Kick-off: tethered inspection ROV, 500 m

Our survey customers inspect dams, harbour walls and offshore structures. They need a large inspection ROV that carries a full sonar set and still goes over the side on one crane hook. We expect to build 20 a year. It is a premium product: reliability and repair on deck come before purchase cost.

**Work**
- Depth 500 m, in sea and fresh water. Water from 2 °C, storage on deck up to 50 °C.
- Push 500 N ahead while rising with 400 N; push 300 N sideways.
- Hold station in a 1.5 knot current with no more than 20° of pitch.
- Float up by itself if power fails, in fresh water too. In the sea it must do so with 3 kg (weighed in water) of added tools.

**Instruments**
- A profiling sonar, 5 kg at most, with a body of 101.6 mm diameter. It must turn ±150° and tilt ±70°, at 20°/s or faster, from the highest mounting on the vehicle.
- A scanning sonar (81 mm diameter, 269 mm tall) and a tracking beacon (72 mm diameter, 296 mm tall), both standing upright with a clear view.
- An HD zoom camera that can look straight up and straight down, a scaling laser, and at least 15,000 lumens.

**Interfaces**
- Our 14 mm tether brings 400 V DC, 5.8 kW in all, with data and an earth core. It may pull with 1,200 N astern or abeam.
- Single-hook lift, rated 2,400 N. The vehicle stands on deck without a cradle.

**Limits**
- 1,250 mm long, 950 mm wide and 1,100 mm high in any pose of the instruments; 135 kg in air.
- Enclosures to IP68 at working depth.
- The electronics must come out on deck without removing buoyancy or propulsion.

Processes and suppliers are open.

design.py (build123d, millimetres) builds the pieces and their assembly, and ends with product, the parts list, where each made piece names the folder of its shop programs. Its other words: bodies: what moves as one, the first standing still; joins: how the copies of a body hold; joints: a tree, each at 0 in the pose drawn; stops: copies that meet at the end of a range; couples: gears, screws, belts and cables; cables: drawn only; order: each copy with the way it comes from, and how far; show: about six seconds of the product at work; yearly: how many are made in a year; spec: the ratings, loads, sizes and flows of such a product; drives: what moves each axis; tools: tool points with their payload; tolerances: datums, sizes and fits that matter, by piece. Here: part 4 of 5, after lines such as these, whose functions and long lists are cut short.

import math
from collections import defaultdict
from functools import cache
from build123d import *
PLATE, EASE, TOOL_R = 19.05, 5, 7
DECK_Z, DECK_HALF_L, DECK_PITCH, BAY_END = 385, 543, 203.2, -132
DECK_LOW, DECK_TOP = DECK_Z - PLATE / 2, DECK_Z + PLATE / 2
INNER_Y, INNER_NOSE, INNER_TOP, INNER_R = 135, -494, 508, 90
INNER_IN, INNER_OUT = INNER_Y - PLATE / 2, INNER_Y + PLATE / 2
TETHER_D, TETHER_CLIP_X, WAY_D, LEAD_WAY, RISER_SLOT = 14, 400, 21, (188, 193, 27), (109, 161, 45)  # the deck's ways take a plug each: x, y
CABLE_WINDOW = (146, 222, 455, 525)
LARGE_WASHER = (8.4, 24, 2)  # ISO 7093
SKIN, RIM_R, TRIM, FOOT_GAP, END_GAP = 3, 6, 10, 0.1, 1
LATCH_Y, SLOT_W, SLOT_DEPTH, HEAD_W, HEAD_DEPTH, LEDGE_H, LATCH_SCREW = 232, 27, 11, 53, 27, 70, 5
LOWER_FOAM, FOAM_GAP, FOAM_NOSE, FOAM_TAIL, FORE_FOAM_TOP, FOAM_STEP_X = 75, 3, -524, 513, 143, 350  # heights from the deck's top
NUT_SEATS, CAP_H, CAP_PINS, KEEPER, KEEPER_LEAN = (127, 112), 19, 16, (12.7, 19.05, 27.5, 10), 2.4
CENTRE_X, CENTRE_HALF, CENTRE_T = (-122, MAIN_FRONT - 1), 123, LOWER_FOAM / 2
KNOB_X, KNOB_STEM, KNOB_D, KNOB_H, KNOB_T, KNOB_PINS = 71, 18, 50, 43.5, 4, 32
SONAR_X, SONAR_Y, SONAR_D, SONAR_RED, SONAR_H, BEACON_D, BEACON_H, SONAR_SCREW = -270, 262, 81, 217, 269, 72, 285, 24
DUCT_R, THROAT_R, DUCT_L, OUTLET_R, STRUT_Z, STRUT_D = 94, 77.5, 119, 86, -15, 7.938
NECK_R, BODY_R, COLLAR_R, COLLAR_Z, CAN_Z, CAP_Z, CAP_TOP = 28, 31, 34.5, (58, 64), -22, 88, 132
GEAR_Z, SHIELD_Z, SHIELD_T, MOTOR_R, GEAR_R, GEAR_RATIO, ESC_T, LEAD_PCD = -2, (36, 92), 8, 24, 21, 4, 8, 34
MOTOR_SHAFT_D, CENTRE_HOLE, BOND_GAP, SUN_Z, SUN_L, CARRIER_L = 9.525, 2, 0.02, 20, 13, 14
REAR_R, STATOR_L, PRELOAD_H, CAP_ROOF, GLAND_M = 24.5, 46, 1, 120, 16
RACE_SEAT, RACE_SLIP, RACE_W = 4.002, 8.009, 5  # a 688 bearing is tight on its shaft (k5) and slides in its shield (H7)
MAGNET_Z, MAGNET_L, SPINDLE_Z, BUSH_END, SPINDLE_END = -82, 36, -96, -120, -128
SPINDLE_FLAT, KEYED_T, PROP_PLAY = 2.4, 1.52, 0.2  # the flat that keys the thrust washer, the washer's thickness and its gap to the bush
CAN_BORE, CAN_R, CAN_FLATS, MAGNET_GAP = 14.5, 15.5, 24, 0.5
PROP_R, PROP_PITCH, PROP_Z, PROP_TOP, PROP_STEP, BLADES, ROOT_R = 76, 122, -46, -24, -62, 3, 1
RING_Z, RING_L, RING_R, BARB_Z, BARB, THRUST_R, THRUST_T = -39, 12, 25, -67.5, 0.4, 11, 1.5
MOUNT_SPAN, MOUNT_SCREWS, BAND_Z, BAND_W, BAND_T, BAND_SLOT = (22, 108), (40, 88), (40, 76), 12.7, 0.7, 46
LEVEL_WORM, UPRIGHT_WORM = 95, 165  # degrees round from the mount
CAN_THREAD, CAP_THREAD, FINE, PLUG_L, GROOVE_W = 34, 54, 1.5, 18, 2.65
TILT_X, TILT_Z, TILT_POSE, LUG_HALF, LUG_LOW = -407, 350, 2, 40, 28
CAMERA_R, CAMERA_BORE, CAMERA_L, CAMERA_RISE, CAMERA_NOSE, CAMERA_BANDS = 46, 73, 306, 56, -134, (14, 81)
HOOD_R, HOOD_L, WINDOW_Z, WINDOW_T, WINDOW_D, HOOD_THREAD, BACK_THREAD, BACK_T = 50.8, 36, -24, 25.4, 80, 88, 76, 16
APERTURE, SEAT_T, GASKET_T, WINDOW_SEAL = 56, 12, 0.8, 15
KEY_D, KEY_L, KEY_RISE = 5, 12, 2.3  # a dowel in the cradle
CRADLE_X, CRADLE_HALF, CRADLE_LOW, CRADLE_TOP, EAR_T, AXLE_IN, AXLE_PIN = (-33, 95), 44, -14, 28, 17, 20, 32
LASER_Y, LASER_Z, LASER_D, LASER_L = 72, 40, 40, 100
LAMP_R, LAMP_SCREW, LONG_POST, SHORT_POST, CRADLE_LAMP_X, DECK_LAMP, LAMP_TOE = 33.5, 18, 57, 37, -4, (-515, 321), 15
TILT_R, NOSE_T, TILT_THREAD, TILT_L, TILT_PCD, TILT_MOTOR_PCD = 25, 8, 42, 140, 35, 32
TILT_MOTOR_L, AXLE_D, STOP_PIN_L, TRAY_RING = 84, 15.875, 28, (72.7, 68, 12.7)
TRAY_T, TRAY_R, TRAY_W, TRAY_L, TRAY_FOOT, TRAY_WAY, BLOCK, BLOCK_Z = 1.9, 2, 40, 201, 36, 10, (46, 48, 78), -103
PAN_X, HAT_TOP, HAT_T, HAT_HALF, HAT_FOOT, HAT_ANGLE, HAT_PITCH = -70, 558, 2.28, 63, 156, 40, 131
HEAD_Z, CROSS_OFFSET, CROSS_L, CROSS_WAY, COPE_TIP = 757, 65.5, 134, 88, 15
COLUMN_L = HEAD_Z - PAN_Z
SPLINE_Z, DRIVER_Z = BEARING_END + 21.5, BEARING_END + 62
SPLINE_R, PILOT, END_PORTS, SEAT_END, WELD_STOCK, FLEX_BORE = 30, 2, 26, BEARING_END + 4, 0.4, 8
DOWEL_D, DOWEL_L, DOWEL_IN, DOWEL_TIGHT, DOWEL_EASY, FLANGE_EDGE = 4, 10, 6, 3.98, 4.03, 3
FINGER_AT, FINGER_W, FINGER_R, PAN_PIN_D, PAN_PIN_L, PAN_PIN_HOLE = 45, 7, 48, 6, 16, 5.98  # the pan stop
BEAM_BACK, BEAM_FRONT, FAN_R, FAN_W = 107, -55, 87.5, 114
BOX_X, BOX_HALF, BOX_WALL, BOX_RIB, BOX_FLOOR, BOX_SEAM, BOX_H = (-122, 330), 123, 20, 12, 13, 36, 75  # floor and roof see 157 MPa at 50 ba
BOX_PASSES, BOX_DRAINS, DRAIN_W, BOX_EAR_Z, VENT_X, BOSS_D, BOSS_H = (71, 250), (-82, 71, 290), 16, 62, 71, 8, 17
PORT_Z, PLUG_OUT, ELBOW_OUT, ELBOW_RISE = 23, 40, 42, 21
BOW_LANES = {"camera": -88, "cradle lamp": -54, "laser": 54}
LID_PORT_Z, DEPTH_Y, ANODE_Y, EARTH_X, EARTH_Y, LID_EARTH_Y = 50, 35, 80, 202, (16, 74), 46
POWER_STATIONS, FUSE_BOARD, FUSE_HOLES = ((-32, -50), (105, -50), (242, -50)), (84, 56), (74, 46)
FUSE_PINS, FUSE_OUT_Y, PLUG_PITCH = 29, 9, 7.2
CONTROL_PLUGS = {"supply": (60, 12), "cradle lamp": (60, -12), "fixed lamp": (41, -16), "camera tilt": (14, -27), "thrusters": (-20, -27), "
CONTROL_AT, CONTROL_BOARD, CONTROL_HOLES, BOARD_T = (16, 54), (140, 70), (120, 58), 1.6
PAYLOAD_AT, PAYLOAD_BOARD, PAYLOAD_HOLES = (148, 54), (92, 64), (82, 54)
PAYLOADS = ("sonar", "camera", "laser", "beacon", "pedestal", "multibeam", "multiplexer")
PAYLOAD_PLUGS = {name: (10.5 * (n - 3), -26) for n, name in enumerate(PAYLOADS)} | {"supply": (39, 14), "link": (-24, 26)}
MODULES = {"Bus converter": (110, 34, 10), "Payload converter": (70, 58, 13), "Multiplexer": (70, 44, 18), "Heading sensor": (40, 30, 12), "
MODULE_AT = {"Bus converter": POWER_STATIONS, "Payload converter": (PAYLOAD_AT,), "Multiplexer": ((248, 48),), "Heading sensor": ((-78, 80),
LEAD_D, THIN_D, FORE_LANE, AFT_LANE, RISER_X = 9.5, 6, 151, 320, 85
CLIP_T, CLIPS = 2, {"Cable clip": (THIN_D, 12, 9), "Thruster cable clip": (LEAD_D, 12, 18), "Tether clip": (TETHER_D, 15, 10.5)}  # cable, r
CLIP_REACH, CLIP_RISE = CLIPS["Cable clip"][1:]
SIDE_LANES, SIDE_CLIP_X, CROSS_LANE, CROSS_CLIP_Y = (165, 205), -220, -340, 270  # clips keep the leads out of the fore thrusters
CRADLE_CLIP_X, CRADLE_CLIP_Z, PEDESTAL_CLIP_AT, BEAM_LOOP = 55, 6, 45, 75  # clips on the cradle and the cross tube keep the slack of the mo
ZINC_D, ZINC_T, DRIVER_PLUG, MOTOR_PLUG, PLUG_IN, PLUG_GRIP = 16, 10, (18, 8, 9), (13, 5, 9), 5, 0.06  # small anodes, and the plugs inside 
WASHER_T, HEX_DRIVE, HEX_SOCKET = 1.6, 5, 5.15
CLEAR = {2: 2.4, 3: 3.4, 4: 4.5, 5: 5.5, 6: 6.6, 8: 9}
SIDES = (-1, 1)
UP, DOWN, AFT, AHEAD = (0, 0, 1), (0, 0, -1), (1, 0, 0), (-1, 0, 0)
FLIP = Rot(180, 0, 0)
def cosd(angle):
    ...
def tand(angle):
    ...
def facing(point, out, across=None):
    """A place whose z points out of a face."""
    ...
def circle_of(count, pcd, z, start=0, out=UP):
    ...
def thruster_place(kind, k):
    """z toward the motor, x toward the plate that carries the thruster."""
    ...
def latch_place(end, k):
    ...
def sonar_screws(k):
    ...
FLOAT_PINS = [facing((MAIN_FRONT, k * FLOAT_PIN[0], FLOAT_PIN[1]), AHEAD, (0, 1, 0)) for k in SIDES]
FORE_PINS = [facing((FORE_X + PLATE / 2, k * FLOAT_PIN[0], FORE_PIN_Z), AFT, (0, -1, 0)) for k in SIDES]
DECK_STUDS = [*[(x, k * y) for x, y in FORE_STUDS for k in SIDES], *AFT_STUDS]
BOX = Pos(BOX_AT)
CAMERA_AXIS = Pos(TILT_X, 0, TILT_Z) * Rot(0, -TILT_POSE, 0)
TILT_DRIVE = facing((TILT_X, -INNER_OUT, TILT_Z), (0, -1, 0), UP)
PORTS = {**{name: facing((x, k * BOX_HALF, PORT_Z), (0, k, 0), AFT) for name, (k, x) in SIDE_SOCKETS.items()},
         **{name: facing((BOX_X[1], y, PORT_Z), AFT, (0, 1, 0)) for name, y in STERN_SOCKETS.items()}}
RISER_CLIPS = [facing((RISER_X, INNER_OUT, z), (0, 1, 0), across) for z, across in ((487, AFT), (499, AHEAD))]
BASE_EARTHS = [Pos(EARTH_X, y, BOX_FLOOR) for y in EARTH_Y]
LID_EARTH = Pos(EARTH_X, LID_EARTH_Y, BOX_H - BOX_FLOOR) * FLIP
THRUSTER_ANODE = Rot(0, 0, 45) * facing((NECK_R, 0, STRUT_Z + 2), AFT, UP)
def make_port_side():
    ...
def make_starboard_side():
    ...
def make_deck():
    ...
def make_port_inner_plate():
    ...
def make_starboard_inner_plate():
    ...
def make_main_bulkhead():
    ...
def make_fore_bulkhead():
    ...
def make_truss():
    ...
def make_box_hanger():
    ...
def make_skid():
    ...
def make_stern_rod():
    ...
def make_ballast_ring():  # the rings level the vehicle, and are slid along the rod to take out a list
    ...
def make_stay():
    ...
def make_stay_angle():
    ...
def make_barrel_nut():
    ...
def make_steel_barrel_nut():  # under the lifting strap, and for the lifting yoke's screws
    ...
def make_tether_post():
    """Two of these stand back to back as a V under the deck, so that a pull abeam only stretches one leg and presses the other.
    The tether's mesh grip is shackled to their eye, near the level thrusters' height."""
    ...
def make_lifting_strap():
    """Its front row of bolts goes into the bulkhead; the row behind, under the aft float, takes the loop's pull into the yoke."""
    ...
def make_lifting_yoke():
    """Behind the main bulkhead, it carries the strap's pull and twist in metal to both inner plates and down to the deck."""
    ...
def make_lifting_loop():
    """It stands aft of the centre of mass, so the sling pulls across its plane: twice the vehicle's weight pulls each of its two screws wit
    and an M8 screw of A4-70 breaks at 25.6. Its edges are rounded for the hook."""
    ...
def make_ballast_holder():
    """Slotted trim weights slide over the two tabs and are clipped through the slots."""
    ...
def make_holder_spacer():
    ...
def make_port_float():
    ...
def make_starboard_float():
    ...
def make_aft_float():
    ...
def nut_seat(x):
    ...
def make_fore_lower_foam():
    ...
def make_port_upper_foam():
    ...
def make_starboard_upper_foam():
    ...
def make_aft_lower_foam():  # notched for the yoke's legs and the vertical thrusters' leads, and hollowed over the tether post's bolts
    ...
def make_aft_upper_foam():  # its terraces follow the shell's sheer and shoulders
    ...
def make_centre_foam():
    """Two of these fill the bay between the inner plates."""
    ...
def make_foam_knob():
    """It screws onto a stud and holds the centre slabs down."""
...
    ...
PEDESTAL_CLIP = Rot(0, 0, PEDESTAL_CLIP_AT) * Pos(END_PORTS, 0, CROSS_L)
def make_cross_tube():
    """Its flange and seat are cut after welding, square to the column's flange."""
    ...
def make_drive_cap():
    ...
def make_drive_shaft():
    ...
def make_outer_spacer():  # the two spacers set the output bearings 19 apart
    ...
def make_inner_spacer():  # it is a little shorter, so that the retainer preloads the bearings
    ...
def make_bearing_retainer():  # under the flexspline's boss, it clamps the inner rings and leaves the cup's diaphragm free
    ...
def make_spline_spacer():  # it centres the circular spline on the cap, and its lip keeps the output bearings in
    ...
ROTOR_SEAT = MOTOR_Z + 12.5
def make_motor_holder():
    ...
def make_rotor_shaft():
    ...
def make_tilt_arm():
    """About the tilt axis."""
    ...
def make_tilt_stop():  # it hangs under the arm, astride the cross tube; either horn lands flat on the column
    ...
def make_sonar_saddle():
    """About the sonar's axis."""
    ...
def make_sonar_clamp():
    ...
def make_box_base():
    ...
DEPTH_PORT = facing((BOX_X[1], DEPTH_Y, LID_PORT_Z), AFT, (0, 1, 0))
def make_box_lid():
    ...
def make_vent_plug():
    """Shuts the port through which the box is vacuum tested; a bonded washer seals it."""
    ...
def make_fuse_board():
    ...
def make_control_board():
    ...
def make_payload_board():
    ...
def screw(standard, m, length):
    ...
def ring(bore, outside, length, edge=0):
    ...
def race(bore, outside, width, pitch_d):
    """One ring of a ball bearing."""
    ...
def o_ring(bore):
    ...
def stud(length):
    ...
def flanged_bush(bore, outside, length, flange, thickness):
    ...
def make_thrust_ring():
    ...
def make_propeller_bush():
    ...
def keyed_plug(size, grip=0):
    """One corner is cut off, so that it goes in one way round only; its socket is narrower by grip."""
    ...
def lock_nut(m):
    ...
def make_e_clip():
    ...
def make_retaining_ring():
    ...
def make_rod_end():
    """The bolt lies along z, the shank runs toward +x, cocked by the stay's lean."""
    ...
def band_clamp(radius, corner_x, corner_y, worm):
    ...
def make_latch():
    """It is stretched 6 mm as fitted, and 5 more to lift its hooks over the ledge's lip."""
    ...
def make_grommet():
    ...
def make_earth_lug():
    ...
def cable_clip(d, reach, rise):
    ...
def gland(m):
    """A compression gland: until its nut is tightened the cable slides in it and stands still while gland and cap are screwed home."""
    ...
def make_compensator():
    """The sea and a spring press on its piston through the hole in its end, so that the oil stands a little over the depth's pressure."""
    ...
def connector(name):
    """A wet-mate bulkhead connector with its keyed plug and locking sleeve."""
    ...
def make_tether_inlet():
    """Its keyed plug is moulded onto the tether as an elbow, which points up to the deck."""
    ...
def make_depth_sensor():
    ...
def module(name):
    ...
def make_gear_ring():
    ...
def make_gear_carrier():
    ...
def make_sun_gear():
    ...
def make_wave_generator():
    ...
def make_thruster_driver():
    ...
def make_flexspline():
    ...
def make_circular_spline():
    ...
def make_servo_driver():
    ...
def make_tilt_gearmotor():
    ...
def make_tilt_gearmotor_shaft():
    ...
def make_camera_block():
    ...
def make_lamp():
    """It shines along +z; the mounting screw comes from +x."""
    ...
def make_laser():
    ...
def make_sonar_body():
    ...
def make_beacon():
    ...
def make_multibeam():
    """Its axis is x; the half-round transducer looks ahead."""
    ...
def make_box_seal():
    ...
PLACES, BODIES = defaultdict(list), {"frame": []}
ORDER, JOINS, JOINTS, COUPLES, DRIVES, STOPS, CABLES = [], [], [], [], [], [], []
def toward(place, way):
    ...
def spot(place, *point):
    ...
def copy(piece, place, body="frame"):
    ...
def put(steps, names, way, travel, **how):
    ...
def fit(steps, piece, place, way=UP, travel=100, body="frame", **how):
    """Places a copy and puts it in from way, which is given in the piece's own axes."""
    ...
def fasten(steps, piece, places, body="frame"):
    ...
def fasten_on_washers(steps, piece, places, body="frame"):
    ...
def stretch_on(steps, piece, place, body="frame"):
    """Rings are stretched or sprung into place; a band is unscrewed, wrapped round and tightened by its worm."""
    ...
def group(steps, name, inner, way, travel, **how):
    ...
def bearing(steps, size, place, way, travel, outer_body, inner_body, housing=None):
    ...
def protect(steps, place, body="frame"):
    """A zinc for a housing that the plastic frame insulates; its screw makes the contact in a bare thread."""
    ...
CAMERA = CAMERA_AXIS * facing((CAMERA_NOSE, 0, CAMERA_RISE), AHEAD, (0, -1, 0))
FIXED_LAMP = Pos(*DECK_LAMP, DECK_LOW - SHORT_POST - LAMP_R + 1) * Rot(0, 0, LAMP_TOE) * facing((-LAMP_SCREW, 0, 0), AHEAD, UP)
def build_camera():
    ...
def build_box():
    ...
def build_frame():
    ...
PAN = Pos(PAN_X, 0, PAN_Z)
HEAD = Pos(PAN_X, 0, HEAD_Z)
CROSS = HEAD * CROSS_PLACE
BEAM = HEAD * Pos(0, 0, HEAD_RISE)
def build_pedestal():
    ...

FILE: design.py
def build_foam():
    deck = Pos(0, 0, DECK_TOP)
    for x, y, length in [*[(x, y, 160 if x < FOAM_STEP_X else 145) for x, y in DECK_STUDS], (KNOB_X, 0, 105)]:
        fit(ORDER, f"Stud M8x{length}", Pos(x, y, DECK_LOW + 2 + length), UP, 30)
    for n in range(2):
        put(ORDER, [copy("Centre foam", deck * Pos(0, 0, n * CENTRE_T))], UP, 200)
    fit(ORDER, "Foam knob", deck * Pos(KNOB_X, 0, LOWER_FOAM), UP, 30)
    fit(ORDER, "Fore lower foam", deck * Pos(0, 0, LOWER_FOAM) * FLIP, DOWN, 200)
    for piece in ("Fore lower foam", "Aft lower foam", "Port upper foam", "Starboard upper foam", "Aft upper foam"):
        fit(ORDER, piece, deck, UP, 200)
    for x, y in DECK_STUDS:
        fit(ORDER, "Cap nut", Pos(x, y, DECK_TOP + nut_seat(x)), UP, 30)


def build_floats():
    deck, shells = Pos(0, 0, DECK_TOP), []
    aft_pins = [pin * Rot(0, 0, -k * KEEPER_LEAN) for k, pin in zip(SIDES, FLOAT_PINS)]
    for piece, pins in (("Port float", FORE_PINS[:1]), ("Starboard float", FORE_PINS[1:]), ("Aft float", aft_pins)):
        steps = []
        shells.append(fit(steps, piece, deck))
        JOINS.extend([fit(steps, "Float keeper", pin * Pos(0, 0, -PLATE - END_GAP), (0, 1, 0), 30), shells[-1], "glue"] for pin in pins)
        group(ORDER, piece.lower(), steps, UP, 220)
    places = [latch_place(end, k) for end in ("nose", "tail") for k in SIDES]
    for place in places:
        fit(ORDER, "Latch", place, UP, 200)
    fasten(ORDER, "Cap screw M5x30", [place * facing((LATCH_SCREW, 0, -PLATE), DOWN) for place in places])
    fasten(ORDER, "Cap screw M8x35", FORE_PINS + FLOAT_PINS)
    port, starboard = [Pos(SONAR_X, k * SONAR_Y, DECK_TOP) for k in SIDES]
    put(ORDER, [copy("Sonar body", port), copy("Sonar boot", port * Pos(0, 0, SONAR_RED))], UP, 200)
    fit(ORDER, "Beacon", starboard, UP, 200)
    fasten_on_washers(ORDER, "Cap screw M6x30", sonar_screws(-1) + sonar_screws(1))


def build_thruster(kind, k):
    name, at = f"{kind} {'port' if k < 0 else 'starboard'}", thruster_place(kind, k)
    steps, screw_steps, rotor_steps, prop, spin = [], [], [], name + " propeller", name + " rotor"
    on = lambda z: at * Pos(0, 0, z)
    housing = fit(steps, "Thruster body", at)
    inner_race = bearing(steps, 6900, on(CAN_Z - PLUG_L), DOWN, 15, "frame", prop, housing)
    shaft = fit(steps, "Output shaft", at, DOWN, 60, prop)
    inner = fit(steps, "Inner magnet", on(MAGNET_Z), DOWN, 45, prop)
    gear, carrier, sun = copy("Gear ring", on(GEAR_Z)), copy("Gear carrier", on(GEAR_Z), prop), copy("Sun gear", on(SUN_Z), spin)
    put(steps, [gear, carrier, sun], toward(at, UP), 115)
    shield = fit(steps, "End shield", on(SHIELD_Z[0]), UP, 80)
    stator = fit(steps, "Thruster stator", on((SHIELD_Z[0] + SHIELD_T + SHIELD_Z[1] - STATOR_L) / 2), UP, 70)
    spindle = fit(rotor_steps, "Motor shaft", at, body=spin)
    rotor = fit(rotor_steps, "Thruster rotor", on(SHIELD_Z[0] + SHIELD_T + 6), UP, 55, spin)
    seats = [bearing(rotor_steps, 688, on(z), way, 25, "frame", spin) for z, way in ((SHIELD_Z[0] + SHIELD_T - RACE_W, DOWN), (SHIELD_Z[1], UP))]
    group(steps, name + " armature", rotor_steps, toward(at, UP), 90)  # it slides in by hand, turned until its flat slips into the sun gear
    fit(steps, "Preload spring", on(SHIELD_Z[1] + RACE_W), UP, 15)
    rear = fit(steps, "Rear shield", on(SHIELD_Z[1] + SHIELD_T) * FLIP, DOWN, 20)
    driver = fit(steps, "Thruster driver", on(SHIELD_Z[1] + SHIELD_T), UP, 20)
    plug_copy = fit(steps, "Driver plug", on(SHIELD_Z[1] + SHIELD_T + ESC_T), UP, 10)  # its cable already runs loose through gland and cap
    stretch_on(steps, "O-ring 53", on(CAP_Z + 2.35 + GROOVE_W / 2))
    fit(steps, "Thruster cap", at, UP, 35)
    fit(steps, "Thruster gland", on(CAP_TOP), UP, 20)
    stretch_on(steps, "O-ring 33", on(CAN_Z - 2.35 - GROOVE_W / 2))
    can = fit(steps, "Coupling can", at, DOWN, 70)
    for place in strut_places(NECK_R):
        fit(steps, "Strut", at * place, UP, 15)
    protect(steps, at * THRUSTER_ANODE)
    fit(steps, "Duct", at, DOWN, 140)
    fasten(steps, "Flush screw M4x25", [at * s for s in strut_places(DUCT_R)])
    wheel = fit(screw_steps, "Right propeller" if k > 0 else "Left propeller", at, body=prop)
    outer = fit(screw_steps, "Outer magnet", on(MAGNET_Z), DOWN, 45, prop)
    hub = fit(screw_steps, "Propeller hub", at, DOWN, 25, prop)
    bush = fit(screw_steps, "Propeller bush", on(BUSH_END + 2) * FLIP, UP, 35, prop)
    ring_copy = fit(screw_steps, "Thrust ring", on(SPINDLE_Z - THRUST_T - 0.1), UP, 80, prop)
    runner = fit(screw_steps, "Bearing ring", on(RING_Z), UP, 20, prop)
    clip = stretch_on(screw_steps, "Retaining ring", on(RING_Z + RING_L + 0.05), prop)
    group(steps, prop, screw_steps, toward(at, DOWN), 115)
    fit(steps, "Thrust washer", on(WASHER_Z) * FLIP, UP, 15)
    fit(steps, "Wave washer", on(WASHER_Z - KEYED_T) * FLIP, UP, 15)
    retainer = fit(steps, "Clip retainer", on(CLIP_Z + 2) * FLIP, UP, 15)
    e_clip = fit(steps, "E-clip", on(CLIP_Z) * FLIP, AHEAD, 15, aside={retainer: [0.35 * v for v in toward(at, UP)]})
    way_in = {"vertical": [toward(at, (-8, 0, 0)), toward(at, (0, 0, -120)), [0, -k * 20, 0], [0, 0, -420]], "fore": [[0, 0, -75], [140, 0, 0], [0, 0, -300]], "aft": [[0, 0, -40]]}
    group(ORDER, name + " thruster", steps, None, None, path=way_in[kind])
    mount = f"Upright mount-{(k + 3) // 2}" if kind == "vertical" else f"Level mount-{(k + 3) // 2 + 2 * (kind == 'aft')}"
    outboard = toward(at, (0, 1, 0))[1] * k > 0
    for z in BAND_Z:
        band = stretch_on(ORDER, "Upright band" if kind == "vertical" else "Thruster band", on(z) if outboard else on(z) * FLIP)
        JOINS.extend([[band, housing, "clamp"], [band, mount, "clamp"]])
    JOINS.extend([[inner_race, shaft, "press"], [ring_copy, hub, "press"], [inner, shaft, "glue"], *[[part, housing, "glue"] for part in (gear, shield, stator)], [rear, housing, "press"], [rotor, spindle, "glue"],
                  *[[seat, spindle, "press"] for seat in seats], [driver, rear, "glue"], [plug_copy, driver, "press"], [outer, wheel, "glue"], [hub, wheel, "snap"], [bush, hub, "press"], [runner, wheel, "press"], [clip, wheel, "snap"],
                  [e_clip, can, "snap"]])
    for joint, z in ((prop, PROP_Z), (spin, SHIELD_Z[0])):
        JOINTS.append({"name": joint, "type": "hinge", "on": "frame", "moves": joint, "at": spot(at, 0, 0, z), "axis": toward(at, UP)})
    COUPLES.append({"follows": spin, "drive": prop, "ratio": GEAR_RATIO, "between": [sun, carrier], "unit": True})
    DRIVES.append({"joint": prop, "by": [stator, rotor], "rated": 3.3, "peak": 3.7, "speed": 14400, "brake": False})  # 2,400 rpm and 250 N of thrust


THRUSTERS = [(kind, k) for kind in ("fore", "aft", "vertical") for k in SIDES]
build_frame()
build_box()
build_camera()
build_foam()
build_pedestal()
build_floats()
for station in THRUSTERS:
    build_thruster(*station)


# ======================================================================== Cables
WIRE_D, BEND = 4, 3.1
HIGH_LANE, LOW_LANE, THRUSTER_LANE = DECK_LOW - CLIP_RISE, DECK_LOW - 35, DECK_LOW - CLIPS["Thruster cable clip"][2]
WINDOW_LANE = CABLE_WINDOW[2] + 8


def carried(body, place, *points):
    return [(body, spot(place, *point)) for point in points]


def lead(d, *corners, finish="black rubber"):
    """Straight runs with bends of three diameters between them; a corner without a body is the frame's."""
    stops = [(c[0], Vector(c[1])) if isinstance(c[0], str) else ("frame", Vector(c)) for c in corners]
    runs = [(b - a).normalized() for (_, a), (_, b) in zip(stops, stops[1:])]
    through = [(*stops[0], runs[0])]
    for (body, at), before, after in zip(stops[1:], runs, runs[1:]):
        half = before.get_angle(after) / 2
        back, inward = BEND * d * tand(half), (after - before).normalized() * BEND * d * (1 / cosd(half) - 1)
        through += [(body, at - before * back, before), (body, at + inward, (before + after).normalized()), (body, at + after * back, after)]
    through.append((*stops[-1], runs[-1]))
    CABLES.append({"d": d, "finish": finish, "through": [[body, [round(v, 2) for v in at], [round(v, 3) for v in way]] for body, at, way in through]})


def from_box(name, z, d=THIN_D):
    """Out of a connector's plug, then straight up to z."""
    port = BOX * PORTS[name]
    turn = spot(port, 0, 0, PLUG_OUT + BEND * d + 1)
    return [spot(port, 0, 0, PLUG_OUT), turn, (*turn[:2], z)]


def wire_thruster(kind, k):
    name, at, lane = f"{kind} {'port' if k < 0 else 'starboard'}", thruster_place(kind, k), THRUSTER_LANE
    tip, (x, y, z), (plug_end, turn, risen) = spot(at, 0, 0, CAP_TOP + 14), spot(at, 0, 0, CAP_TOP + (45 if kind == "vertical" else 52)), from_box(name, lane, LEAD_D)
    way = {"fore": [turn, (*turn[:2], 190), (turn[0], k * FORE_LANE, 290), (turn[0], k * FORE_LANE, lane), (x, k * FORE_LANE, lane), (x, k * 345, lane)],
           "aft": [turn, risen, (AFT_LANE, k * 240, lane), (x, k * 345, lane)],
           "vertical": [turn, (*turn[:2], WINDOW_LANE), (80, turn[1], WINDOW_LANE), (80, y, z)]}
    lead(LEAD_D, plug_end, *way[kind], (x, y, z), tip)
    top = SHIELD_Z[1] + SHIELD_T + ESC_T + DRIVER_PLUG[2] - PLUG_IN
    for d, u, v, colour in ((3.4, -1.8, 0, "red"), (3.4, 1.8, 0, "black"), (1.5, 0, 2.2, "white"), (1.5, 0, -2.2, "green")):  # 48 V and its return, the command and its return
        lead(d, *carried("frame", at, (u, v, CAP_ROOF), (u, v, top)), finish=colour + " rubber")
    for hole in circle_of(4, LEAD_PCD, SHIELD_Z[1], 45):  # three phases, and the Hall sensors
        lead(3.5, *carried("frame", at * hole, (0, 0, SHIELD_T), (0, 0, -1)))


def wire_tether():
    """Up from the inlet, through its clip under the deck and out astern between the post's legs, where its mesh grip takes the pull."""
    (x, y, z), lane = spot(BOX * PORTS["tether"], 0, ELBOW_RISE, ELBOW_OUT), DECK_LOW - CLIPS["Tether clip"][2]
    lead(TETHER_D, (x, y, z), (x, y, lane), (DECK_HALF_L, y, lane), finish="yellow rubber")


def wire_bow():
    def to_clip(name, y):
        """Under the fore thruster's lead, then up to the deck."""
        return [*from_box(name, LOW_LANE), (SIDE_CLIP_X + 60, y, LOW_LANE), (SIDE_CLIP_X + 20, y, HIGH_LANE)]

    inner, outer = SIDE_LANES
    lead(THIN_D, *to_clip("camera tilt", -inner), *[(CROSS_LANE, -y, HIGH_LANE) for y in (inner, INNER_OUT + TILT_L + 37)], *carried("frame", TILT_DRIVE, (0, 0, TILT_L + 37), (0, 0, TILT_L + 14)))
    lead(4, *carried("frame", TILT_DRIVE, (0, 0, TILT_L - 12), (0, 0, TILT_FACE + TILT_MOTOR_L + MOTOR_PLUG[2] - PLUG_IN)))
    for k, name in zip(SIDES, ("sonar", "beacon")):
        lead(THIN_D, *to_clip(name, k * outer), (SIDE_CLIP_X - 20, k * outer, HIGH_LANE), (SONAR_X, k * SONAR_Y, HIGH_LANE), (SONAR_X, k * SONAR_Y, DECK_TOP))
    x, y, z = spot(FIXED_LAMP, 0, 0, -98)
    lead(THIN_D, *to_clip("fixed lamp", inner), (CROSS_LANE, inner, HIGH_LANE), (CROSS_LANE, y, HIGH_LANE), (x, y, HIGH_LANE), (x, y, z), spot(FIXED_LAMP, 0, 0, -78))
    back, clipped = CAMERA_NOSE + CAMERA_L + 14, spot(CRADLE_CLIP, CLIP_REACH, 0, CLIP_RISE)[1:]
    riders = {"camera": (-1, 108, [(18, *clipped), (back + 20, *clipped), (back + 20, 0, CAMERA_RISE), (back, 0, CAMERA_RISE)]),
              "cradle lamp": (-1, 96, [(0, -62, -26), (80, -40, -62), (80, 0, CRADLE_LOW - LONG_POST - LAMP_R + 1), (CRADLE_LAMP_X - LAMP_SCREW + 78, 0, CRADLE_LOW - LONG_POST - LAMP_R + 1)]),
              "laser": (1, 108, [(14, 78, 24), (0, LASER_Y, LASER_Z + 15), (CRADLE_X[0], LASER_Y, LASER_Z + 15)])}
    for name, (k, lane, way) in riders.items():  # each crosses to the cradle in a slack loop beside the tilt axis
        lead(THIN_D, *from_box(name, HIGH_LANE), *[(x, BOW_LANES[name], HIGH_LANE) for x in (240, -60)], (-120, k * lane, HIGH_LANE), (TILT_X + 110, k * lane, HIGH_LANE), (TILT_X + 60, k * lane, TILT_Z - 60), *carried("camera", CAMERA_AXIS, *way))
    lead(5, *carried("camera", CAMERA, (0, 0, 12 - CAMERA_L), (0, 0, BLOCK_Z - BLOCK[2] / 2)))


def wire_pedestal():
    def up_to(name, y, clip, side):
        riser, slot = spot(clip, CLIP_REACH, 0, CLIP_RISE)[:2], (RISER_SLOT[0] + side * WAY_D / 2, RISER_SLOT[1] + 2)
        return [*from_box(name, DECK_LOW - 100), (*slot, DECK_LOW - 40), (*slot, DECK_TOP + 15), (*riser, WINDOW_LANE), (*riser, INNER_TOP + 25), (30, y - 70, HAT_TOP + 10),
                (PAN_X + 85, y - 200, HAT_TOP + 25), (PAN_X + 80, y - 205, HAT_TOP + 85)]  # a bight for the pan's whole range

    lead(THIN_D, *up_to("pedestal", 160, RISER_CLIPS[0], 1), *carried("pedestal", HEAD, (END_PORTS + 4, 105, -70), (END_PORTS, 105, 0), (END_PORTS, CROSS_L - CROSS_OFFSET + 14, 0)))
    lead(THIN_D, *up_to("multibeam", 174, RISER_CLIPS[1], -1), *carried("pedestal", HEAD, (55, 80, -110)), *carried("pedestal", CROSS * PEDESTAL_CLIP, *[(CLIP_REACH, along, CLIP_RISE) for along in (45, -60)]),
         *carried("head", BEAM, (BEAM_BACK + BEAM_LOOP, 60, -50), (BEAM_BACK + BEAM_LOOP, 0, 0), (BEAM_BACK + 12, 0, 0)))  # the clip parts the pan's bight from the tilt's loop
    lead(2.5, *carried("pedestal", CROSS, (END_PORTS, -2, CROSS_L - 12), (END_PORTS, -2, CROSS_L - 22), (0, -2, CROSS_L - 22), (0, -2, DRIVER_Z + 6)))
    lead(2.5, *carried("pedestal", CROSS, (END_PORTS, 2, CROSS_L - 12), (END_PORTS, 2, CROSS_L - 22), (0, 28, CROSS_L - 24), (0, 28, CROSS_WAY), (0, 49, CROSS_WAY), (0, 49, CROSS_OFFSET + 6),
                       (0, COLUMN_L - DRIVER_Z - 6, CROSS_OFFSET + 6)))
    for at in (PAN, CROSS):
        for across in (-2, 0, 2):
            lead(1.2, *carried("pedestal", at, (across, 15.5, DRIVER_Z), (across, 15.5, ROTOR_SEAT + 16.5)))


def wire_box():
    """The wires leave their plugs, run under the lid, and cross the rib through its passes. Each power pair is twisted, for the compass's sake."""
    board_top = BOX_FLOOR + BOSS_H + BOARD_T

    def socket_end(port, across=0, up=0):
        return [spot(port, across, up, -BOX_WALL), spot(port, across, up, -BOX_WALL - 11)]

    def outlet(name, across=0, up=0):
        return socket_end(PORTS[name], across, up)

    def upright(centre, point, across=0):
        return [(centre[0] + point[0] + across, centre[1] + point[1], board_top + 10)]

    def level(n, end, y):
        """A fuse board's XT60 plugs lie flat; their wires run straight for the plug's length before they turn."""
        x, y = POWER_STATIONS[n][0] + end * (FUSE_BOARD[0] / 2 + 2), POWER_STATIONS[n][1] + y
        return [(x, y, board_top + 4), (x + end * 22, y, board_top + 4)]

    def on_module(name, x, y, n=0):
        return [(MODULE_AT[name][n][0] + x, MODULE_AT[name][n][1] + y, BOX_FLOOR + MODULES[name][2])]

    def converter(name, n, x, side):
        (cx, cy), half = MODULE_AT[name][n], MODULES[name][1] / 2
        return [(cx + x, cy + side * y, BOX_FLOOR + 6) for y in (half, 36 + (side < 0) * 3)]

    def control(name, across=0):
        return upright(CONTROL_AT, CONTROL_PLUGS[name], across)

    def payload(name, across=0):
        return upright(PAYLOAD_AT, PAYLOAD_PLUGS[name], across)

    def lug(place):
        return [spot(place, 0, 10, 8.5)]

    bus, aux = "Bus converter", "Payload converter"
    lanes = {3: 41, 2.2: 59}  # by the wire's size: the sleeved 400 V cores keep below the others, and the XT30 plugs' wires turn above their 20 mm
    thrusters = ("fore port", "vertical port", "fore starboard", "vertical starboard", "aft port", "aft starboard")
    wires = [(3, outlet("tether", 0, 3), lug(BASE_EARTHS[0])), (2, outlet("tether", 0, -3), on_module("Multiplexer", 20, -14))]
    for k in SIDES:
        wires += [(3, outlet("tether", 2.5 * k), converter(bus, 2, 30 + 2 * k, 1))]  # 400 V, looped from converter to converter
        wires += [(3, converter(bus, n + 1, 18 + 2 * k, 1), converter(bus, n, 30 + 2 * k, 1)) for n in (1, 0)]
        wires += [(3, converter(bus, 1, 6 + 2 * k, 1), converter(aux, 0, 2 * k - 18, -1))]
        wires += [(3.4, level(n // 2, 1, (2 * (n % 2) - 1) * FUSE_OUT_Y + k * PLUG_PITCH / 2), outlet(name, 3.5 * k)) for n, name in enumerate(thrusters)]  # 2.5 mm2
        wires += [(1.5, control("thrusters", 5 * n - 12.5 + 1.25 * k), outlet(name, 0, 3.5 * k)) for n, name in enumerate(thrusters)]  # each command with its own return
        wires += [(2.2, converter(aux, 0, x + 2 * k, 1), end) for x, end in ((-18, control("supply", 2.5 * k)), (18, payload("supply", 2.5 * k)))]
        wires += [(2.2, control(name, 1.2 * k), outlet(name, 1.8 * k)) for name in ("cradle lamp", "fixed lamp")]
        wires += [(1.6, payload(name, 1.25 * k), on_module("Multiplexer", k - 22, -12) if name == "multiplexer" else outlet(name, 1.8 * k)) for name in PAYLOADS]
        for n, (x, y) in enumerate(POWER_STATIONS):  # 6 mm2
            plug_end, turn = level(n, -1, k * PLUG_PITCH / 2)
            start, out = converter(bus, n, -3 * k - 22, -1)
            lead(4.5, *[spot(BOX, *point) for point in (start, out, (turn[0] - 2.5 * k, out[1], turn[2]), (turn[0] - 2.5 * k, *turn[1:]), plug_end)], finish="red rubber" if k > 0 else "black rubber")
    wires += [(2, on_module("Multiplexer", 8 * n - 16, 0), outlet(name, 0, 2.5)) for n, name in enumerate(("sonar", "camera", "beacon", "pedestal", "multibeam"))]
    wires += [(WIRE_D, control("camera tilt"), outlet("camera tilt")), (2, control("heading"), on_module("Heading sensor", 0, 0)), (2, control("link"), on_module("Multiplexer", -20, 14)),
              (2, control("payload"), payload("link")), (2, control("depth"), socket_end(DEPTH_PORT)[:1]), (2, control("depth", -4), on_module("Leak probe", 0, 0)),
              (2, control("leak"), on_module("Leak probe", 0, 0, 1))]
    for n, (d, start, end) in enumerate(wires):
        (x0, y0, z0), (x1, y1, z1) = start[-1], end[-1]
        z = z1 if len(end) == 1 and z1 == LID_PORT_Z else lanes.get(d, 51 + 2 * (n % 5))
        gap = min(BOX_PASSES, key=lambda x: abs(x - x0) + abs(x - x1)) + 3.5 * (n % 9 - 4)
        over = [(gap, math.copysign(13, y), z) for y in (y0, y1) if y0 * y1 < 0]
        way = [*start, (x0, y0, z), *over, *[(x1, y1, z)] * (z != z1), *reversed(end)]
        lead(d, *[spot(BOX, *point) for point in way], finish=("red rubber", "black rubber", "blue rubber")[n % 3])
    (base,), (lid,) = lug(BASE_EARTHS[1]), lug(LID_EARTH)
    bight = [base, (*base[:2], 42), (EARTH_X + 70, base[1], 42), (EARTH_X + 70, lid[1], 42), (*lid[:2], 42), lid]  # the lid's bonding wire, long enough to lay the lid aside
    lead(3, *[spot(BOX, *point) for point in bight], finish="green rubber")


for station in THRUSTERS:
    wire_thruster(*station)
wire_tether()
wire_bow()
wire_pedestal()
wire_box()

if __name__ == "__main__":
    assembly = Compound(children=[
        *[place * make_deck() for place in PLACES["Deck"]],  # Deck
        *[place * make_port_inner_plate() for place in PLACES["Port inner plate"]],  # Port inner plate
        *[place * make_tilt_nose() for place in PLACES["Tilt nose"]],  # Tilt nose
        *[place * flanged_bush(12.04, 14, 10, 20, 1) for place in PLACES["Axle bush"]],  # Axle bush
        *[place * make_drive_axle() for place in PLACES["Drive axle"]],  # Drive axle
        *[place * o_ring(9) for place in PLACES["O-ring 9"]],  # O-ring 9
        *[place * make_tilt_gearmotor() for place in PLACES["Tilt gearmotor"]],  # Tilt gearmotor
        *[place * make_tilt_gearmotor_shaft() for place in PLACES["Tilt gearmotor shaft"]],  # Tilt gearmotor shaft
        *[place * screw("ISO4762", 3, 8) for place in PLACES["Cap screw M3x8"]],  # Cap screw M3x8
        *[place * o_ring(41) for place in PLACES["O-ring 41"]],  # O-ring 41
        *[place * make_tilt_can() for place in PLACES["Tilt can"]],  # Tilt can
        *[place * gland(12) for place in PLACES["Penetrator"]],  # Penetrator
        *[place * screw("ISO10642", 4, 25) for place in PLACES["Flush screw M4x25"]],  # Flush screw M4x25
        *[place * make_cradle() for place in PLACES["Cradle"]],  # Cradle
        *[place * make_stub_axle() for place in PLACES["Stub axle"]],  # Stub axle
        *[place * make_starboard_inner_plate() for place in PLACES["Starboard inner plate"]],  # Starboard inner plate
        *[place * make_barrel_nut() for place in PLACES["Barrel nut"]],  # Barrel nut
        *[place * screw("ISO10642", 6, 55) for place in PLACES["Flush screw M6x55"]],  # Flush screw M6x55
        *[place * make_truss() for place in PLACES["Truss"]],  # Truss

        *[place * make_level_mount() for place in PLACES["Level mount"]],  # Level mount
        *[place * make_fore_bulkhead() for place in PLACES["Fore bulkhead"]],  # Fore bulkhead
        *[place * ring(6.4, 12, WASHER_T) for place in PLACES["Washer M6"]],  # Washer M6
        *[place * screw("ISO4017", 6, 35) for place in PLACES["Hex bolt M6x35"]],  # Hex bolt M6x35
        *[place * cable_clip(*CLIPS["Cable clip"]) for place in PLACES["Cable clip"]],  # Cable clip
        *[place * screw("ISO4762", 4, 16) for place in PLACES["Cap screw M4x16"]],  # Cap screw M4x16
        *[place * make_main_bulkhead() for place in PLACES["Main bulkhead"]],  # Main bulkhead
        *[place * make_upright_mount() for place in PLACES["Upright mount"]],  # Upright mount
        *[place * make_lifting_loop() for place in PLACES["Lifting loop"]],  # Lifting loop
        *[place * make_lifting_strap() for place in PLACES["Lifting strap"]],  # Lifting strap
        *[place * screw("ISO4017", 6, 50) for place in PLACES["Hex bolt M6x50"]],  # Hex bolt M6x50
        *[place * make_port_side() for place in PLACES["Port side"]],  # Port side
        *[place * make_starboard_side() for place in PLACES["Starboard side"]],  # Starboard side
        *[place * make_stern_rod() for place in PLACES["Stern rod"]],  # Stern rod
        *[place * screw("ISO10642", 6, 35) for place in PLACES["Flush screw M6x35"]],  # Flush screw M6x35
        *[place * screw("ISO10642", 6, 30) for place in PLACES["Flush screw M6x30"]],  # Flush screw M6x30
        *[place * make_ballast_holder() for place in PLACES["Ballast holder"]],  # Ballast holder
        *[place * lock_nut(6) for place in PLACES["Lock nut M6"]],  # Lock nut M6
        *[place * screw("ISO10642", 6, 50) for place in PLACES["Flush screw M6x50"]],  # Flush screw M6x50
        *[place * make_holder_spacer() for place in PLACES["Holder spacer"]],  # Holder spacer
        *[place * make_stay_angle() for place in PLACES["Stay angle"]],  # Stay angle
        *[place * screw("ISO10642", 6, 25) for place in PLACES["Flush screw M6x25"]],  # Flush screw M6x25
        *[place * make_stay() for place in PLACES["Stay"]],  # Stay
        *[place * make_rod_end() for place in PLACES["Rod end"]],  # Rod end
        *[place * make_skid() for place in PLACES["Skid"]],  # Skid
        *[place * make_short_lamp_post() for place in PLACES["Short lamp post"]],  # Short lamp post
        *[place * make_lamp() for place in PLACES["Lamp"]],  # Lamp
        *[place * screw("ISO10642", 6, 65) for place in PLACES["Flush screw M6x65"]],  # Flush screw M6x65
        *[place * make_box_base() for place in PLACES["Box base"]],  # Box base
        *[place * connector("Connector") for place in PLACES["Connector"]],  # Connector
        *[place * make_tether_inlet() for place in PLACES["Tether inlet"]],  # Tether inlet
        *[place * module("Bus converter") for place in PLACES["Bus converter"]],  # Bus converter
        *[place * module("Payload converter") for place in PLACES["Payload converter"]],  # Payload converter
        *[place * module("Multiplexer") for place in PLACES["Multiplexer"]],  # Multiplexer
        *[place * module("Heading sensor") for place in PLACES["Heading sensor"]],  # Heading sensor
        *[place * module("Leak probe") for place in PLACES["Leak probe"]],  # Leak probe
        *[place * make_earth_lug() for place in PLACES["Earth lug"]],  # Earth lug
        *[place * screw("ISO4762", 4, 6) for place in PLACES["Cap screw M4x6"]],  # Cap screw M4x6
        *[place * make_fuse_board() for place in PLACES["Fuse board"]],  # Fuse board
        *[place * make_control_board() for place in PLACES["Control board"]],  # Control board
        *[place * make_box_seal() for place in PLACES["Box seal"]],  # Box seal
        *[place * make_box_lid() for place in PLACES["Box lid"]],  # Box lid
        *[place * screw("ISO4762", 5, 40) for place in PLACES["Cap screw M5x40"]],  # Cap screw M5x40
        *[place * make_depth_sensor() for place in PLACES["Depth sensor"]],  # Depth sensor
        *[place * ring(CLEAR[6], 30, 15, 1) for place in PLACES["Anode"]],  # Anode
        *[place * screw("ISO4762", 6, 25) for place in PLACES["Cap screw M6x25"]],  # Cap screw M6x25
        *[place * ring(12.4, 18, 1.5) for place in PLACES["Bonded washer"]],  # Bonded washer
        *[place * make_vent_plug() for place in PLACES["Vent plug"]],  # Vent plug
        *[place * screw("ISO4762", 6, 30) for place in PLACES["Cap screw M6x30"]],  # Cap screw M6x30
        *[place * make_long_lamp_post() for place in PLACES["Long lamp post"]],  # Long lamp post
        *[place * screw("ISO4762", 6, 85) for place in PLACES["Cap screw M6x85"]],  # Cap screw M6x85
        *[place * make_laser() for place in PLACES["Laser"]],  # Laser
        *[place * ring(0, KEY_D, KEY_L, 0.4) for place in PLACES["Camera dowel"]],  # Camera dowel
        *[place * make_camera_tube() for place in PLACES["Camera tube"]],  # Camera tube
        *[place * make_camera_window() for place in PLACES["Camera window"]],  # Camera window
        *[place * o_ring(77) for place in PLACES["O-ring 77"]],  # O-ring 77
        *[place * make_camera_hood() for place in PLACES["Camera hood"]],  # Camera hood
        *[place * make_camera_back() for place in PLACES["Camera back"]],  # Camera back
        *[place * o_ring(75) for place in PLACES["O-ring 75"]],  # O-ring 75
        *[place * make_camera_tray() for place in PLACES["Camera tray"]],  # Camera tray
        *[place * make_grommet() for place in PLACES["Grommet"]],  # Grommet
        *[place * screw("ISO4762", 4, 8) for place in PLACES["Cap screw M4x8"]],  # Cap screw M4x8
        *[place * make_camera_block() for place in PLACES["Camera block"]],  # Camera block
        *[place * screw("ISO4762", 3, 6) for place in PLACES["Cap screw M3x6"]],  # Cap screw M3x6
        *[place * band_clamp(CAMERA_R, CAMERA_RISE - CRADLE_LOW, CRADLE_HALF, 105) for place in PLACES["Camera band"]],  # Camera band
        *[place * make_column() for place in PLACES["Column"]],  # Column
        *[place * make_cross_tube() for place in PLACES["Cross tube"]],  # Cross tube
        *[place * make_drive_cap() for place in PLACES["Drive cap"]],  # Drive cap
        *[place * o_ring(39.5) for place in PLACES["O-ring 39.5"]],  # O-ring 39.5
        *[place * o_ring(63) for place in PLACES["O-ring 63"]],  # O-ring 63
        *[place * race(40.8, 47, 7, 40.6) for place in PLACES["Bearing 6807 outer"]],  # Bearing 6807 outer
        *[place * race(35, 40.4, 7, 40.6) for place in PLACES["Bearing 6807 inner"]],  # Bearing 6807 inner
        *[place * make_drive_shaft() for place in PLACES["Drive shaft"]],  # Drive shaft
        *[place * make_flexspline() for place in PLACES["Flexspline"]],  # Flexspline
        *[place * screw("ISO4762", 5, 12) for place in PLACES["Cap screw M5x12"]],  # Cap screw M5x12
        *[place * make_spline_spacer() for place in PLACES["Spline spacer"]],  # Spline spacer
        *[place * make_circular_spline() for place in PLACES["Circular spline"]],  # Circular spline
        *[place * make_motor_holder() for place in PLACES["Motor holder"]],  # Motor holder
        *[place * race(11, 16, 5, 10.8) for place in PLACES["Bearing 688 outer"]],  # Bearing 688 outer
        *[place * race(8, 10.6, 5, 10.8) for place in PLACES["Bearing 688 inner"]],  # Bearing 688 inner
        *[place * make_rotor_shaft() for place in PLACES["Rotor shaft"]],  # Rotor shaft
        *[place * make_wave_generator() for place in PLACES["Wave generator"]],  # Wave generator
        *[place * ring(24, 38, 14) for place in PLACES["Servo stator"]],  # Servo stator
        *[place * ring(10.04, 23, 12) for place in PLACES["Servo rotor"]],  # Servo rotor
        *[place * ring(0, 6, 3) for place in PLACES["Encoder magnet"]],  # Encoder magnet
        *[place * make_servo_driver() for place in PLACES["Servo driver"]],  # Servo driver
        *[place * screw("ISO4762", 2, 6) for place in PLACES["Cap screw M2x6"]],  # Cap screw M2x6
        *[place * screw("ISO4762", 3, 40) for place in PLACES["Cap screw M3x40"]],  # Cap screw M3x40
        *[place * screw("ISO10642", 3, 16) for place in PLACES["Flush screw M3x16"]],  # Flush screw M3x16
        *[place * make_compensator() for place in PLACES["Compensator"]],  # Compensator
        *[place * make_base_plate() for place in PLACES["Base plate"]],  # Base plate
        *[place * make_pedestal_foot() for place in PLACES["Pedestal foot"]],  # Pedestal foot
        *[place * screw("ISO4762", 6, 12) for place in PLACES["Cap screw M6x12"]],  # Cap screw M6x12
        *[place * screw("ISO4762", 5, 25) for place in PLACES["Cap screw M5x25"]],  # Cap screw M5x25
        *[place * make_pedestal_bracket() for place in PLACES["Pedestal bracket"]],  # Pedestal bracket
        *[place * screw("ISO7380", 6, 10) for place in PLACES["Button screw M6x10"]],  # Button screw M6x10
        *[place * screw("ISO7380", 6, 35) for place in PLACES["Button screw M6x35"]],  # Button screw M6x35
        *[place * make_tilt_arm() for place in PLACES["Tilt arm"]],  # Tilt arm
        *[place * make_sonar_saddle() for place in PLACES["Sonar saddle"]],  # Sonar saddle
        *[place * screw("ISO10642", 6, 16) for place in PLACES["Flush screw M6x16"]],  # Flush screw M6x16
        *[place * screw("ISO4762", 5, 16) for place in PLACES["Cap screw M5x16"]],  # Cap screw M5x16
        *[place * make_multibeam() for place in PLACES["Multibeam"]],  # Multibeam
        *[place * make_sonar_clamp() for place in PLACES["Sonar clamp"]],  # Sonar clamp
        *[place * screw("ISO4762", 4, 20) for place in PLACES["Cap screw M4x20"]],  # Cap screw M4x20
        *[place * stud(160) for place in PLACES["Stud M8x160"]],  # Stud M8x160
        *[place * stud(145) for place in PLACES["Stud M8x145"]],  # Stud M8x145
        *[place * make_fore_lower_foam() for place in PLACES["Fore lower foam"]],  # Fore lower foam
        *[place * make_aft_lower_foam() for place in PLACES["Aft lower foam"]],  # Aft lower foam
        *[place * make_port_upper_foam() for place in PLACES["Port upper foam"]],  # Port upper foam
        *[place * make_starboard_upper_foam() for place in PLACES["Starboard upper foam"]],  # Starboard upper foam
        *[place * make_aft_upper_foam() for place in PLACES["Aft upper foam"]],  # Aft upper foam
        *[place * make_cap_nut() for place in PLACES["Cap nut"]],  # Cap nut
        *[place * make_latch() for place in PLACES["Latch"]],  # Latch
        *[place * screw("ISO4762", 5, 30) for place in PLACES["Cap screw M5x30"]],  # Cap screw M5x30
        *[place * make_port_float() for place in PLACES["Port float"]],  # Port float
        *[place * make_float_keeper() for place in PLACES["Float keeper"]],  # Float keeper
        *[place * make_starboard_float() for place in PLACES["Starboard float"]],  # Starboard float
        *[place * make_aft_float() for place in PLACES["Aft float"]],  # Aft float
        *[place * screw("ISO4762", 8, 35) for place in PLACES["Cap screw M8x35"]],  # Cap screw M8x35
        *[place * make_sonar_body() for place in PLACES["Sonar body"]],  # Sonar body
        *[place * ring(0, SONAR_D, SONAR_H - SONAR_RED) for place in PLACES["Sonar boot"]],  # Sonar boot
        *[place * make_beacon() for place in PLACES["Beacon"]],  # Beacon
        *[place * make_thruster_body() for place in PLACES["Thruster body"]],  # Thruster body
        *[place * race(14.4, 22, 6, 14.1) for place in PLACES["Bearing 6900 outer"]],  # Bearing 6900 outer
        *[place * race(10, 13.8, 6, 14.1) for place in PLACES["Bearing 6900 inner"]],  # Bearing 6900 inner
        *[place * make_output_shaft() for place in PLACES["Output shaft"]],  # Output shaft
        *[place * ring(20, 2 * (CAN_BORE - MAGNET_GAP), MAGNET_L) for place in PLACES["Inner magnet"]],  # Inner magnet
        *[place * make_gear_ring() for place in PLACES["Gear ring"]],  # Gear ring
        *[place * make_gear_carrier() for place in PLACES["Gear carrier"]],  # Gear carrier
        *[place * make_sun_gear() for place in PLACES["Sun gear"]],  # Sun gear
        *[place * make_end_shield() for place in PLACES["End shield"]],  # End shield
        *[place * ring(27, 2 * MOTOR_R, STATOR_L, 0.5) for place in PLACES["Thruster stator"]],  # Thruster stator
        *[place * make_motor_shaft() for place in PLACES["Motor shaft"]],  # Motor shaft
        *[place * ring(MOTOR_SHAFT_D + 0.04, 26, 36) for place in PLACES["Thruster rotor"]],  # Thruster rotor
        *[place * make_thruster_driver() for place in PLACES["Thruster driver"]],  # Thruster driver
        *[place * o_ring(53) for place in PLACES["O-ring 53"]],  # O-ring 53
        *[place * make_thruster_cap() for place in PLACES["Thruster cap"]],  # Thruster cap
        *[place * o_ring(33) for place in PLACES["O-ring 33"]],  # O-ring 33
        *[place * make_coupling_can() for place in PLACES["Coupling can"]],  # Coupling can
        *[place * make_strut() for place in PLACES["Strut"]],  # Strut
        *[place * make_duct() for place in PLACES["Duct"]],  # Duct
        *[place * make_left_propeller() for place in PLACES["Left propeller"]],  # Left propeller
        *[place * ring(2 * (CAN_R + MAGNET_GAP), 42, MAGNET_L, 0.3) for place in PLACES["Outer magnet"]],  # Outer magnet
        *[place * make_propeller_hub() for place in PLACES["Propeller hub"]],  # Propeller hub
        *[place * make_propeller_bush() for place in PLACES["Propeller bush"]],  # Propeller bush
        *[place * make_bearing_ring() for place in PLACES["Bearing ring"]],  # Bearing ring
        *[place * make_retaining_ring() for place in PLACES["Retaining ring"]],  # Retaining ring
        *[place * make_thrust_ring() for place in PLACES["Thrust ring"]],  # Thrust ring
        *[place * make_thrust_washer() for place in PLACES["Thrust washer"]],  # Thrust washer
        *[place * ring(6.4, 12, 0.5) for place in PLACES["Wave washer"]],  # Wave washer
        *[place * make_clip_retainer() for place in PLACES["Clip retainer"]],  # Clip retainer
        *[place * make_e_clip() for place in PLACES["E-clip"]],  # E-clip
        *[place * band_clamp(BODY_R, BAND_SLOT, PLATE / 2, LEVEL_WORM) for place in PLACES["Thruster band"]],  # Thruster band
        *[place * make_right_propeller() for place in PLACES["Right propeller"]],  # Right propeller
        *[place * make_steel_barrel_nut() for place in PLACES["Steel barrel nut"]],  # Steel barrel nut
        *[place * make_tether_post() for place in PLACES["Tether post"]],  # Tether post
        *[place * cable_clip(*CLIPS["Tether clip"]) for place in PLACES["Tether clip"]],  # Tether clip
        *[place * cable_clip(*CLIPS["Thruster cable clip"]) for place in PLACES["Thruster cable clip"]],  # Thruster cable clip
        *[place * ring(CLEAR[4], ZINC_D, ZINC_T, 0.8) for place in PLACES["Small anode"]],  # Small anode
        *[place * keyed_plug(MOTOR_PLUG) for place in PLACES["Motor plug"]],  # Motor plug
        *[place * ring(4.3, 9, 0.8) for place in PLACES["Washer M4"]],  # Washer M4
        *[place * screw("ISO4762", 4, 25) for place in PLACES["Cap screw M4x25"]],  # Cap screw M4x25
        *[place * ring(0, DOWEL_D, STOP_PIN_L, 0.4) for place in PLACES["Camera stop pin"]],  # Camera stop pin
        *[place * make_window_seat() for place in PLACES["Window seat"]],  # Window seat
        *[place * ring(APERTURE + 1, WINDOW_D, GASKET_T) for place in PLACES["Window gasket"]],  # Window gasket
        *[place * make_tray_ring() for place in PLACES["Tray ring"]],  # Tray ring
        *[place * ring(4.3, 8, 0.5) for place in PLACES["Serrated washer"]],  # Serrated washer
        *[place * make_payload_board() for place in PLACES["Payload board"]],  # Payload board
        *[place * make_outer_spacer() for place in PLACES["Outer spacer"]],  # Outer spacer
        *[place * make_inner_spacer() for place in PLACES["Inner spacer"]],  # Inner spacer
        *[place * ring(0, DOWEL_D, DOWEL_L, 0.4) for place in PLACES["Output dowel"]],  # Output dowel
        *[place * ring(0, PAN_PIN_D, PAN_PIN_L, 0.6) for place in PLACES["Pan stop pin"]],  # Pan stop pin
        *[place * ring(5.4, 9, 1) for place in PLACES["Bleed washer"]],  # Bleed washer
        *[place * make_tilt_stop() for place in PLACES["Tilt stop"]],  # Tilt stop
        *[place * screw("ISO10642", 5, 16) for place in PLACES["Flush screw M5x16"]],  # Flush screw M5x16
        *[place * ring(12, 15.8, PRELOAD_H) for place in PLACES["Preload spring"]],  # Preload spring
        *[place * make_rear_shield() for place in PLACES["Rear shield"]],  # Rear shield
        *[place * keyed_plug(DRIVER_PLUG) for place in PLACES["Driver plug"]],  # Driver plug
        *[place * gland(GLAND_M) for place in PLACES["Thruster gland"]],  # Thruster gland
        *[place * band_clamp(BODY_R, BAND_SLOT, PLATE / 2, UPRIGHT_WORM) for place in PLACES["Upright band"]],  # Upright band
        *[place * make_box_hanger() for place in PLACES["Box hanger"]],  # Box hanger
        *[place * make_lifting_yoke() for place in PLACES["Lifting yoke"]],  # Lifting yoke
        *[place * make_centre_foam() for place in PLACES["Centre foam"]],  # Centre foam
        *[place * make_foam_knob() for place in PLACES["Foam knob"]],  # Foam knob
        *[place * stud(105) for place in PLACES["Stud M8x105"]],  # Stud M8x105
        *[place * connector("Thruster connector") for place in PLACES["Thruster connector"]],  # Thruster connector
        *[place * connector("Lamp connector") for place in PLACES["Lamp connector"]],  # Lamp connector
        *[place * connector("Tilt connector") for place in PLACES["Tilt connector"]],  # Tilt connector
        *[place * ring(*LARGE_WASHER) for place in PLACES["Large washer"]],  # Large washer
        *[place * lock_nut(8) for place in PLACES["Lock nut M8"]],  # Lock nut M8
        *[place * screw("ISO4762", 8, 25) for place in PLACES["Cap screw M8x25"]],  # Cap screw M8x25
        *[place * screw("ISO4762", 8, 40) for place in PLACES["Cap screw M8x40"]],  # Cap screw M8x40
        *[place * screw("ISO10642", 6, 75) for place in PLACES["Flush screw M6x75"]],  # Flush screw M6x75
        *[place * screw("ISO10642", 8, 25) for place in PLACES["Flush screw M8x25"]],  # Flush screw M8x25
        *[place * screw("ISO4017", 6, 30) for place in PLACES["Hex bolt M6x30"]],  # Hex bolt M6x30
        *[place * make_ballast_ring() for place in PLACES["Ballast ring"]],  # Ballast ring
        *[place * screw("ISO4026", 8, 16) for place in PLACES["Set screw M8x16"]],  # Set screw M8x16
        *[place * make_bearing_retainer() for place in PLACES["Bearing retainer"]],  # Bearing retainer
    ])

GREY, STEEL, BLACK, DARK = "#6a6a68 anodised aluminium", "stainless steel", "black plastic", "#4a4a48 plastic"
FOAM_GRADE = "rigid syntactic buoyancy foam, 0.36 g/cm3, rated 500 m, under 1% water uptake"


def made(names, material, finish):
    return {name: {"folder": name.lower().replace(" ", "_"), "material": material, "finish": finish} for name in names.split(", ")}


def bought(name, finish, grams, material=None, threads=(), **more):
    return {"bought": name, "finish": finish, "grams": grams, **({"material": material} if material else {}), **({"threads": list(threads)} if threads else {}), **more}


PIECES = {
    **made("Port side, Starboard side, Deck, Port inner plate, Starboard inner plate, Main bulkhead, Fore bulkhead, Truss, Skid, Level mount, Upright mount, Box hanger", "PP", DARK),
    **made("Barrel nut", "acetal (POM)", "#555553 plastic"),
    **made("Thruster body, Thruster cap, End shield, Rear shield, Window seat, Camera tube, Camera hood, Camera back, Tilt nose, Tilt can, Long lamp post, Short lamp post, Base plate, Pedestal foot, Column, Cross tube, Drive cap, "
           "Spline spacer, Motor holder, Tilt stop, Sonar saddle, Sonar clamp, Box base, Box lid, Vent plug, Foam knob, Lifting yoke", "aluminium 6061-T6", GREY),
    **made("Outer spacer", "aluminium 6061-T6", "aluminium"),
    **made("Pedestal bracket, Tilt arm, Camera tray", "aluminium 5052-H32", GREY),
    **made("Stern rod, Ballast ring, Stay, Stay angle, Lifting strap, Lifting loop, Tether post, Steel barrel nut, Ballast holder, Strut, Coupling can, Motor shaft, Thrust washer, Clip retainer, Stub axle, Drive axle, Drive shaft, Inner spacer, Bearing retainer, Rotor shaft", "stainless steel 316", STEEL),
    **made("Output shaft", "stainless steel 430", STEEL),
    **made("Holder spacer, Tray ring, Cap nut, Propeller hub, Bearing ring, Cradle", "acetal (POM)", BLACK),
    **made("Port float, Starboard float, Aft float, Float keeper", "ASA", "#f4f00c plastic"),
    **{name: {**entry, "grade": FOAM_GRADE} for name, entry in made("Fore lower foam, Port upper foam, Starboard upper foam, Aft lower foam, Aft upper foam", "foam", "#d8d414 plastic").items()},
    **{name: {**entry, "grade": FOAM_GRADE} for name, entry in made("Centre foam", "foam", "#a9a89a plastic").items()},
    **made("Duct", "HDPE", "#5d7ba3 plastic"),
    **made("Right propeller, Left propeller", "aluminium A356", "#2c2c2c anodised aluminium"),
    **made("Camera window", "acrylic", "clear"),
    **made("Fuse board, Control board, Payload board", "FR4", "green"),
    **{name: {"bought": f"{standard} {name.split()[-1]}", "finish": STEEL, "material": "stainless steel 316"} for name in PLACES
       for kind, standard in (("Flush screw", "ISO10642"), ("Cap screw", "ISO4762"), ("Button screw", "ISO7380"), ("Hex bolt", "ISO4017"), ("Set screw", "ISO4026"), ("Lock nut", "ISO7040")) if name.startswith(kind)},
    # The strain wave gears' screws lie in the pedestal's oil and pass the stall torque by friction: class 12.9, drawn to 2 N m (M3) and 9 N m (M5)
    **{f"Cap screw {size}": {"bought": f"ISO4762 {size} 12.9", "finish": "blackened steel", "material": "alloy steel 42CrMo4"} for size in ("M3x40", "M5x12")},
    **{name: {"bought": f"ROD {name.split()[-1]}", "finish": BLACK, "material": "PA6"} for name in PLACES if name.startswith("Stud M")},
    **{name: {"bought": f"ORING {name.split()[-1]}x2", "material": "rubber NBR"} for name in PLACES if name.startswith("O-ring")},
    **{f"Bearing {size} {race}": {"bought": f"BEARING {size}"} for size in (688, 6900) for race in ("outer", "inner")},
    **{f"Bearing 6807 {race}": bought("ball bearing 6807, 35 x 47 x 7", "steel", 14, "bearing steel 100Cr6") for race in ("outer", "inner")},
    "Washer M6": {"bought": "ISO7089 M6", "material": "stainless steel 316"},
    "Large washer": bought("large washer ISO 7093, 8.4 x 24 x 2", STEEL, 6.3, "stainless steel 316"),
    "Washer M4": {"bought": "ISO7089 M4", "material": "stainless steel 316"},
    "Serrated washer": bought("serrated lock washer DIN 6798 A 4.3", STEEL, 0.2, "stainless steel 316"),
    "Thrust ring": bought("water-lubricated PEEK bearing-grade thrust washer 8 x 22 x 1.5, grooved, PV 3.5", "#b4562a plastic", 0.7),  # 250 N at 2,400 rpm: PV 1.5
    "Preload spring": bought("bearing preload wave spring for a 16 mm bore, 1.8 free, 20 N at 1.0", "steel", 0.2, "spring steel", flexible=True),
    **{name: {"bought": f"ISO2338 {d}x{length}", "material": "stainless steel 316"} for name, d, length in (("Output dowel", DOWEL_D, DOWEL_L), ("Camera stop pin", DOWEL_D, STOP_PIN_L), ("Pan stop pin", PAN_PIN_D, PAN_PIN_L))},
    "Window gasket": bought("fabric-reinforced bearing gasket 57 x 80 x 0.8", "black rubber", 2.5, "rubber CR"),
    "Bleed washer": bought("bonded sealing washer M5", STEEL, 0.3, "stainless steel 316"),
    "Small anode": bought("zinc anode 16 x 10", "zinc", 13, "zinc"),
    "Driver plug": bought("keyed plug, 2 power contacts of 30 A and 2 signal contacts", "yellow plastic", 3),
    "Motor plug": bought("keyed plug, 5 contacts of 3 A", "white plastic", 1),
    "Camera dowel": {"bought": f"ISO2338 {KEY_D}x{KEY_L}", "material": "stainless steel 316"},
    "Wave washer": {"bought": "DIN137 M6", "material": "stainless steel 316"},
    "E-clip": {"bought": "DIN6799 5", "material": "stainless steel 316", "flexible": True},
    "Encoder magnet": {"bought": "MAGNET 6x3"},
    "Retaining ring": bought("light spiral retaining ring without lugs, for a 50 mm bore, 2.45 x 1, groove 52 x 1.1", STEEL, 2, "stainless spring steel 301", flexible=True),
    "Box seal": bought("O-ring AS568-281, 3.53 mm cord, 380.6 mm bore", "black rubber", 14, "rubber NBR"),
    "Bonded washer": bought("bonded sealing washer M12", STEEL, 2, "stainless steel 316"),
    "Anode": bought("zinc anode 30 x 15", "zinc", 70, "zinc"),
    "Axle bush": bought("polymer flanged bush 12 x 14 x 10", BLACK, 1, "acetal (POM)"),
    "Propeller bush": bought("water-lubricated PEEK bearing-grade flanged bush 8 x 12 x 22, grooved, PV 3.5", "#b4562a plastic", 2.4),  # astern: PV 2 at most
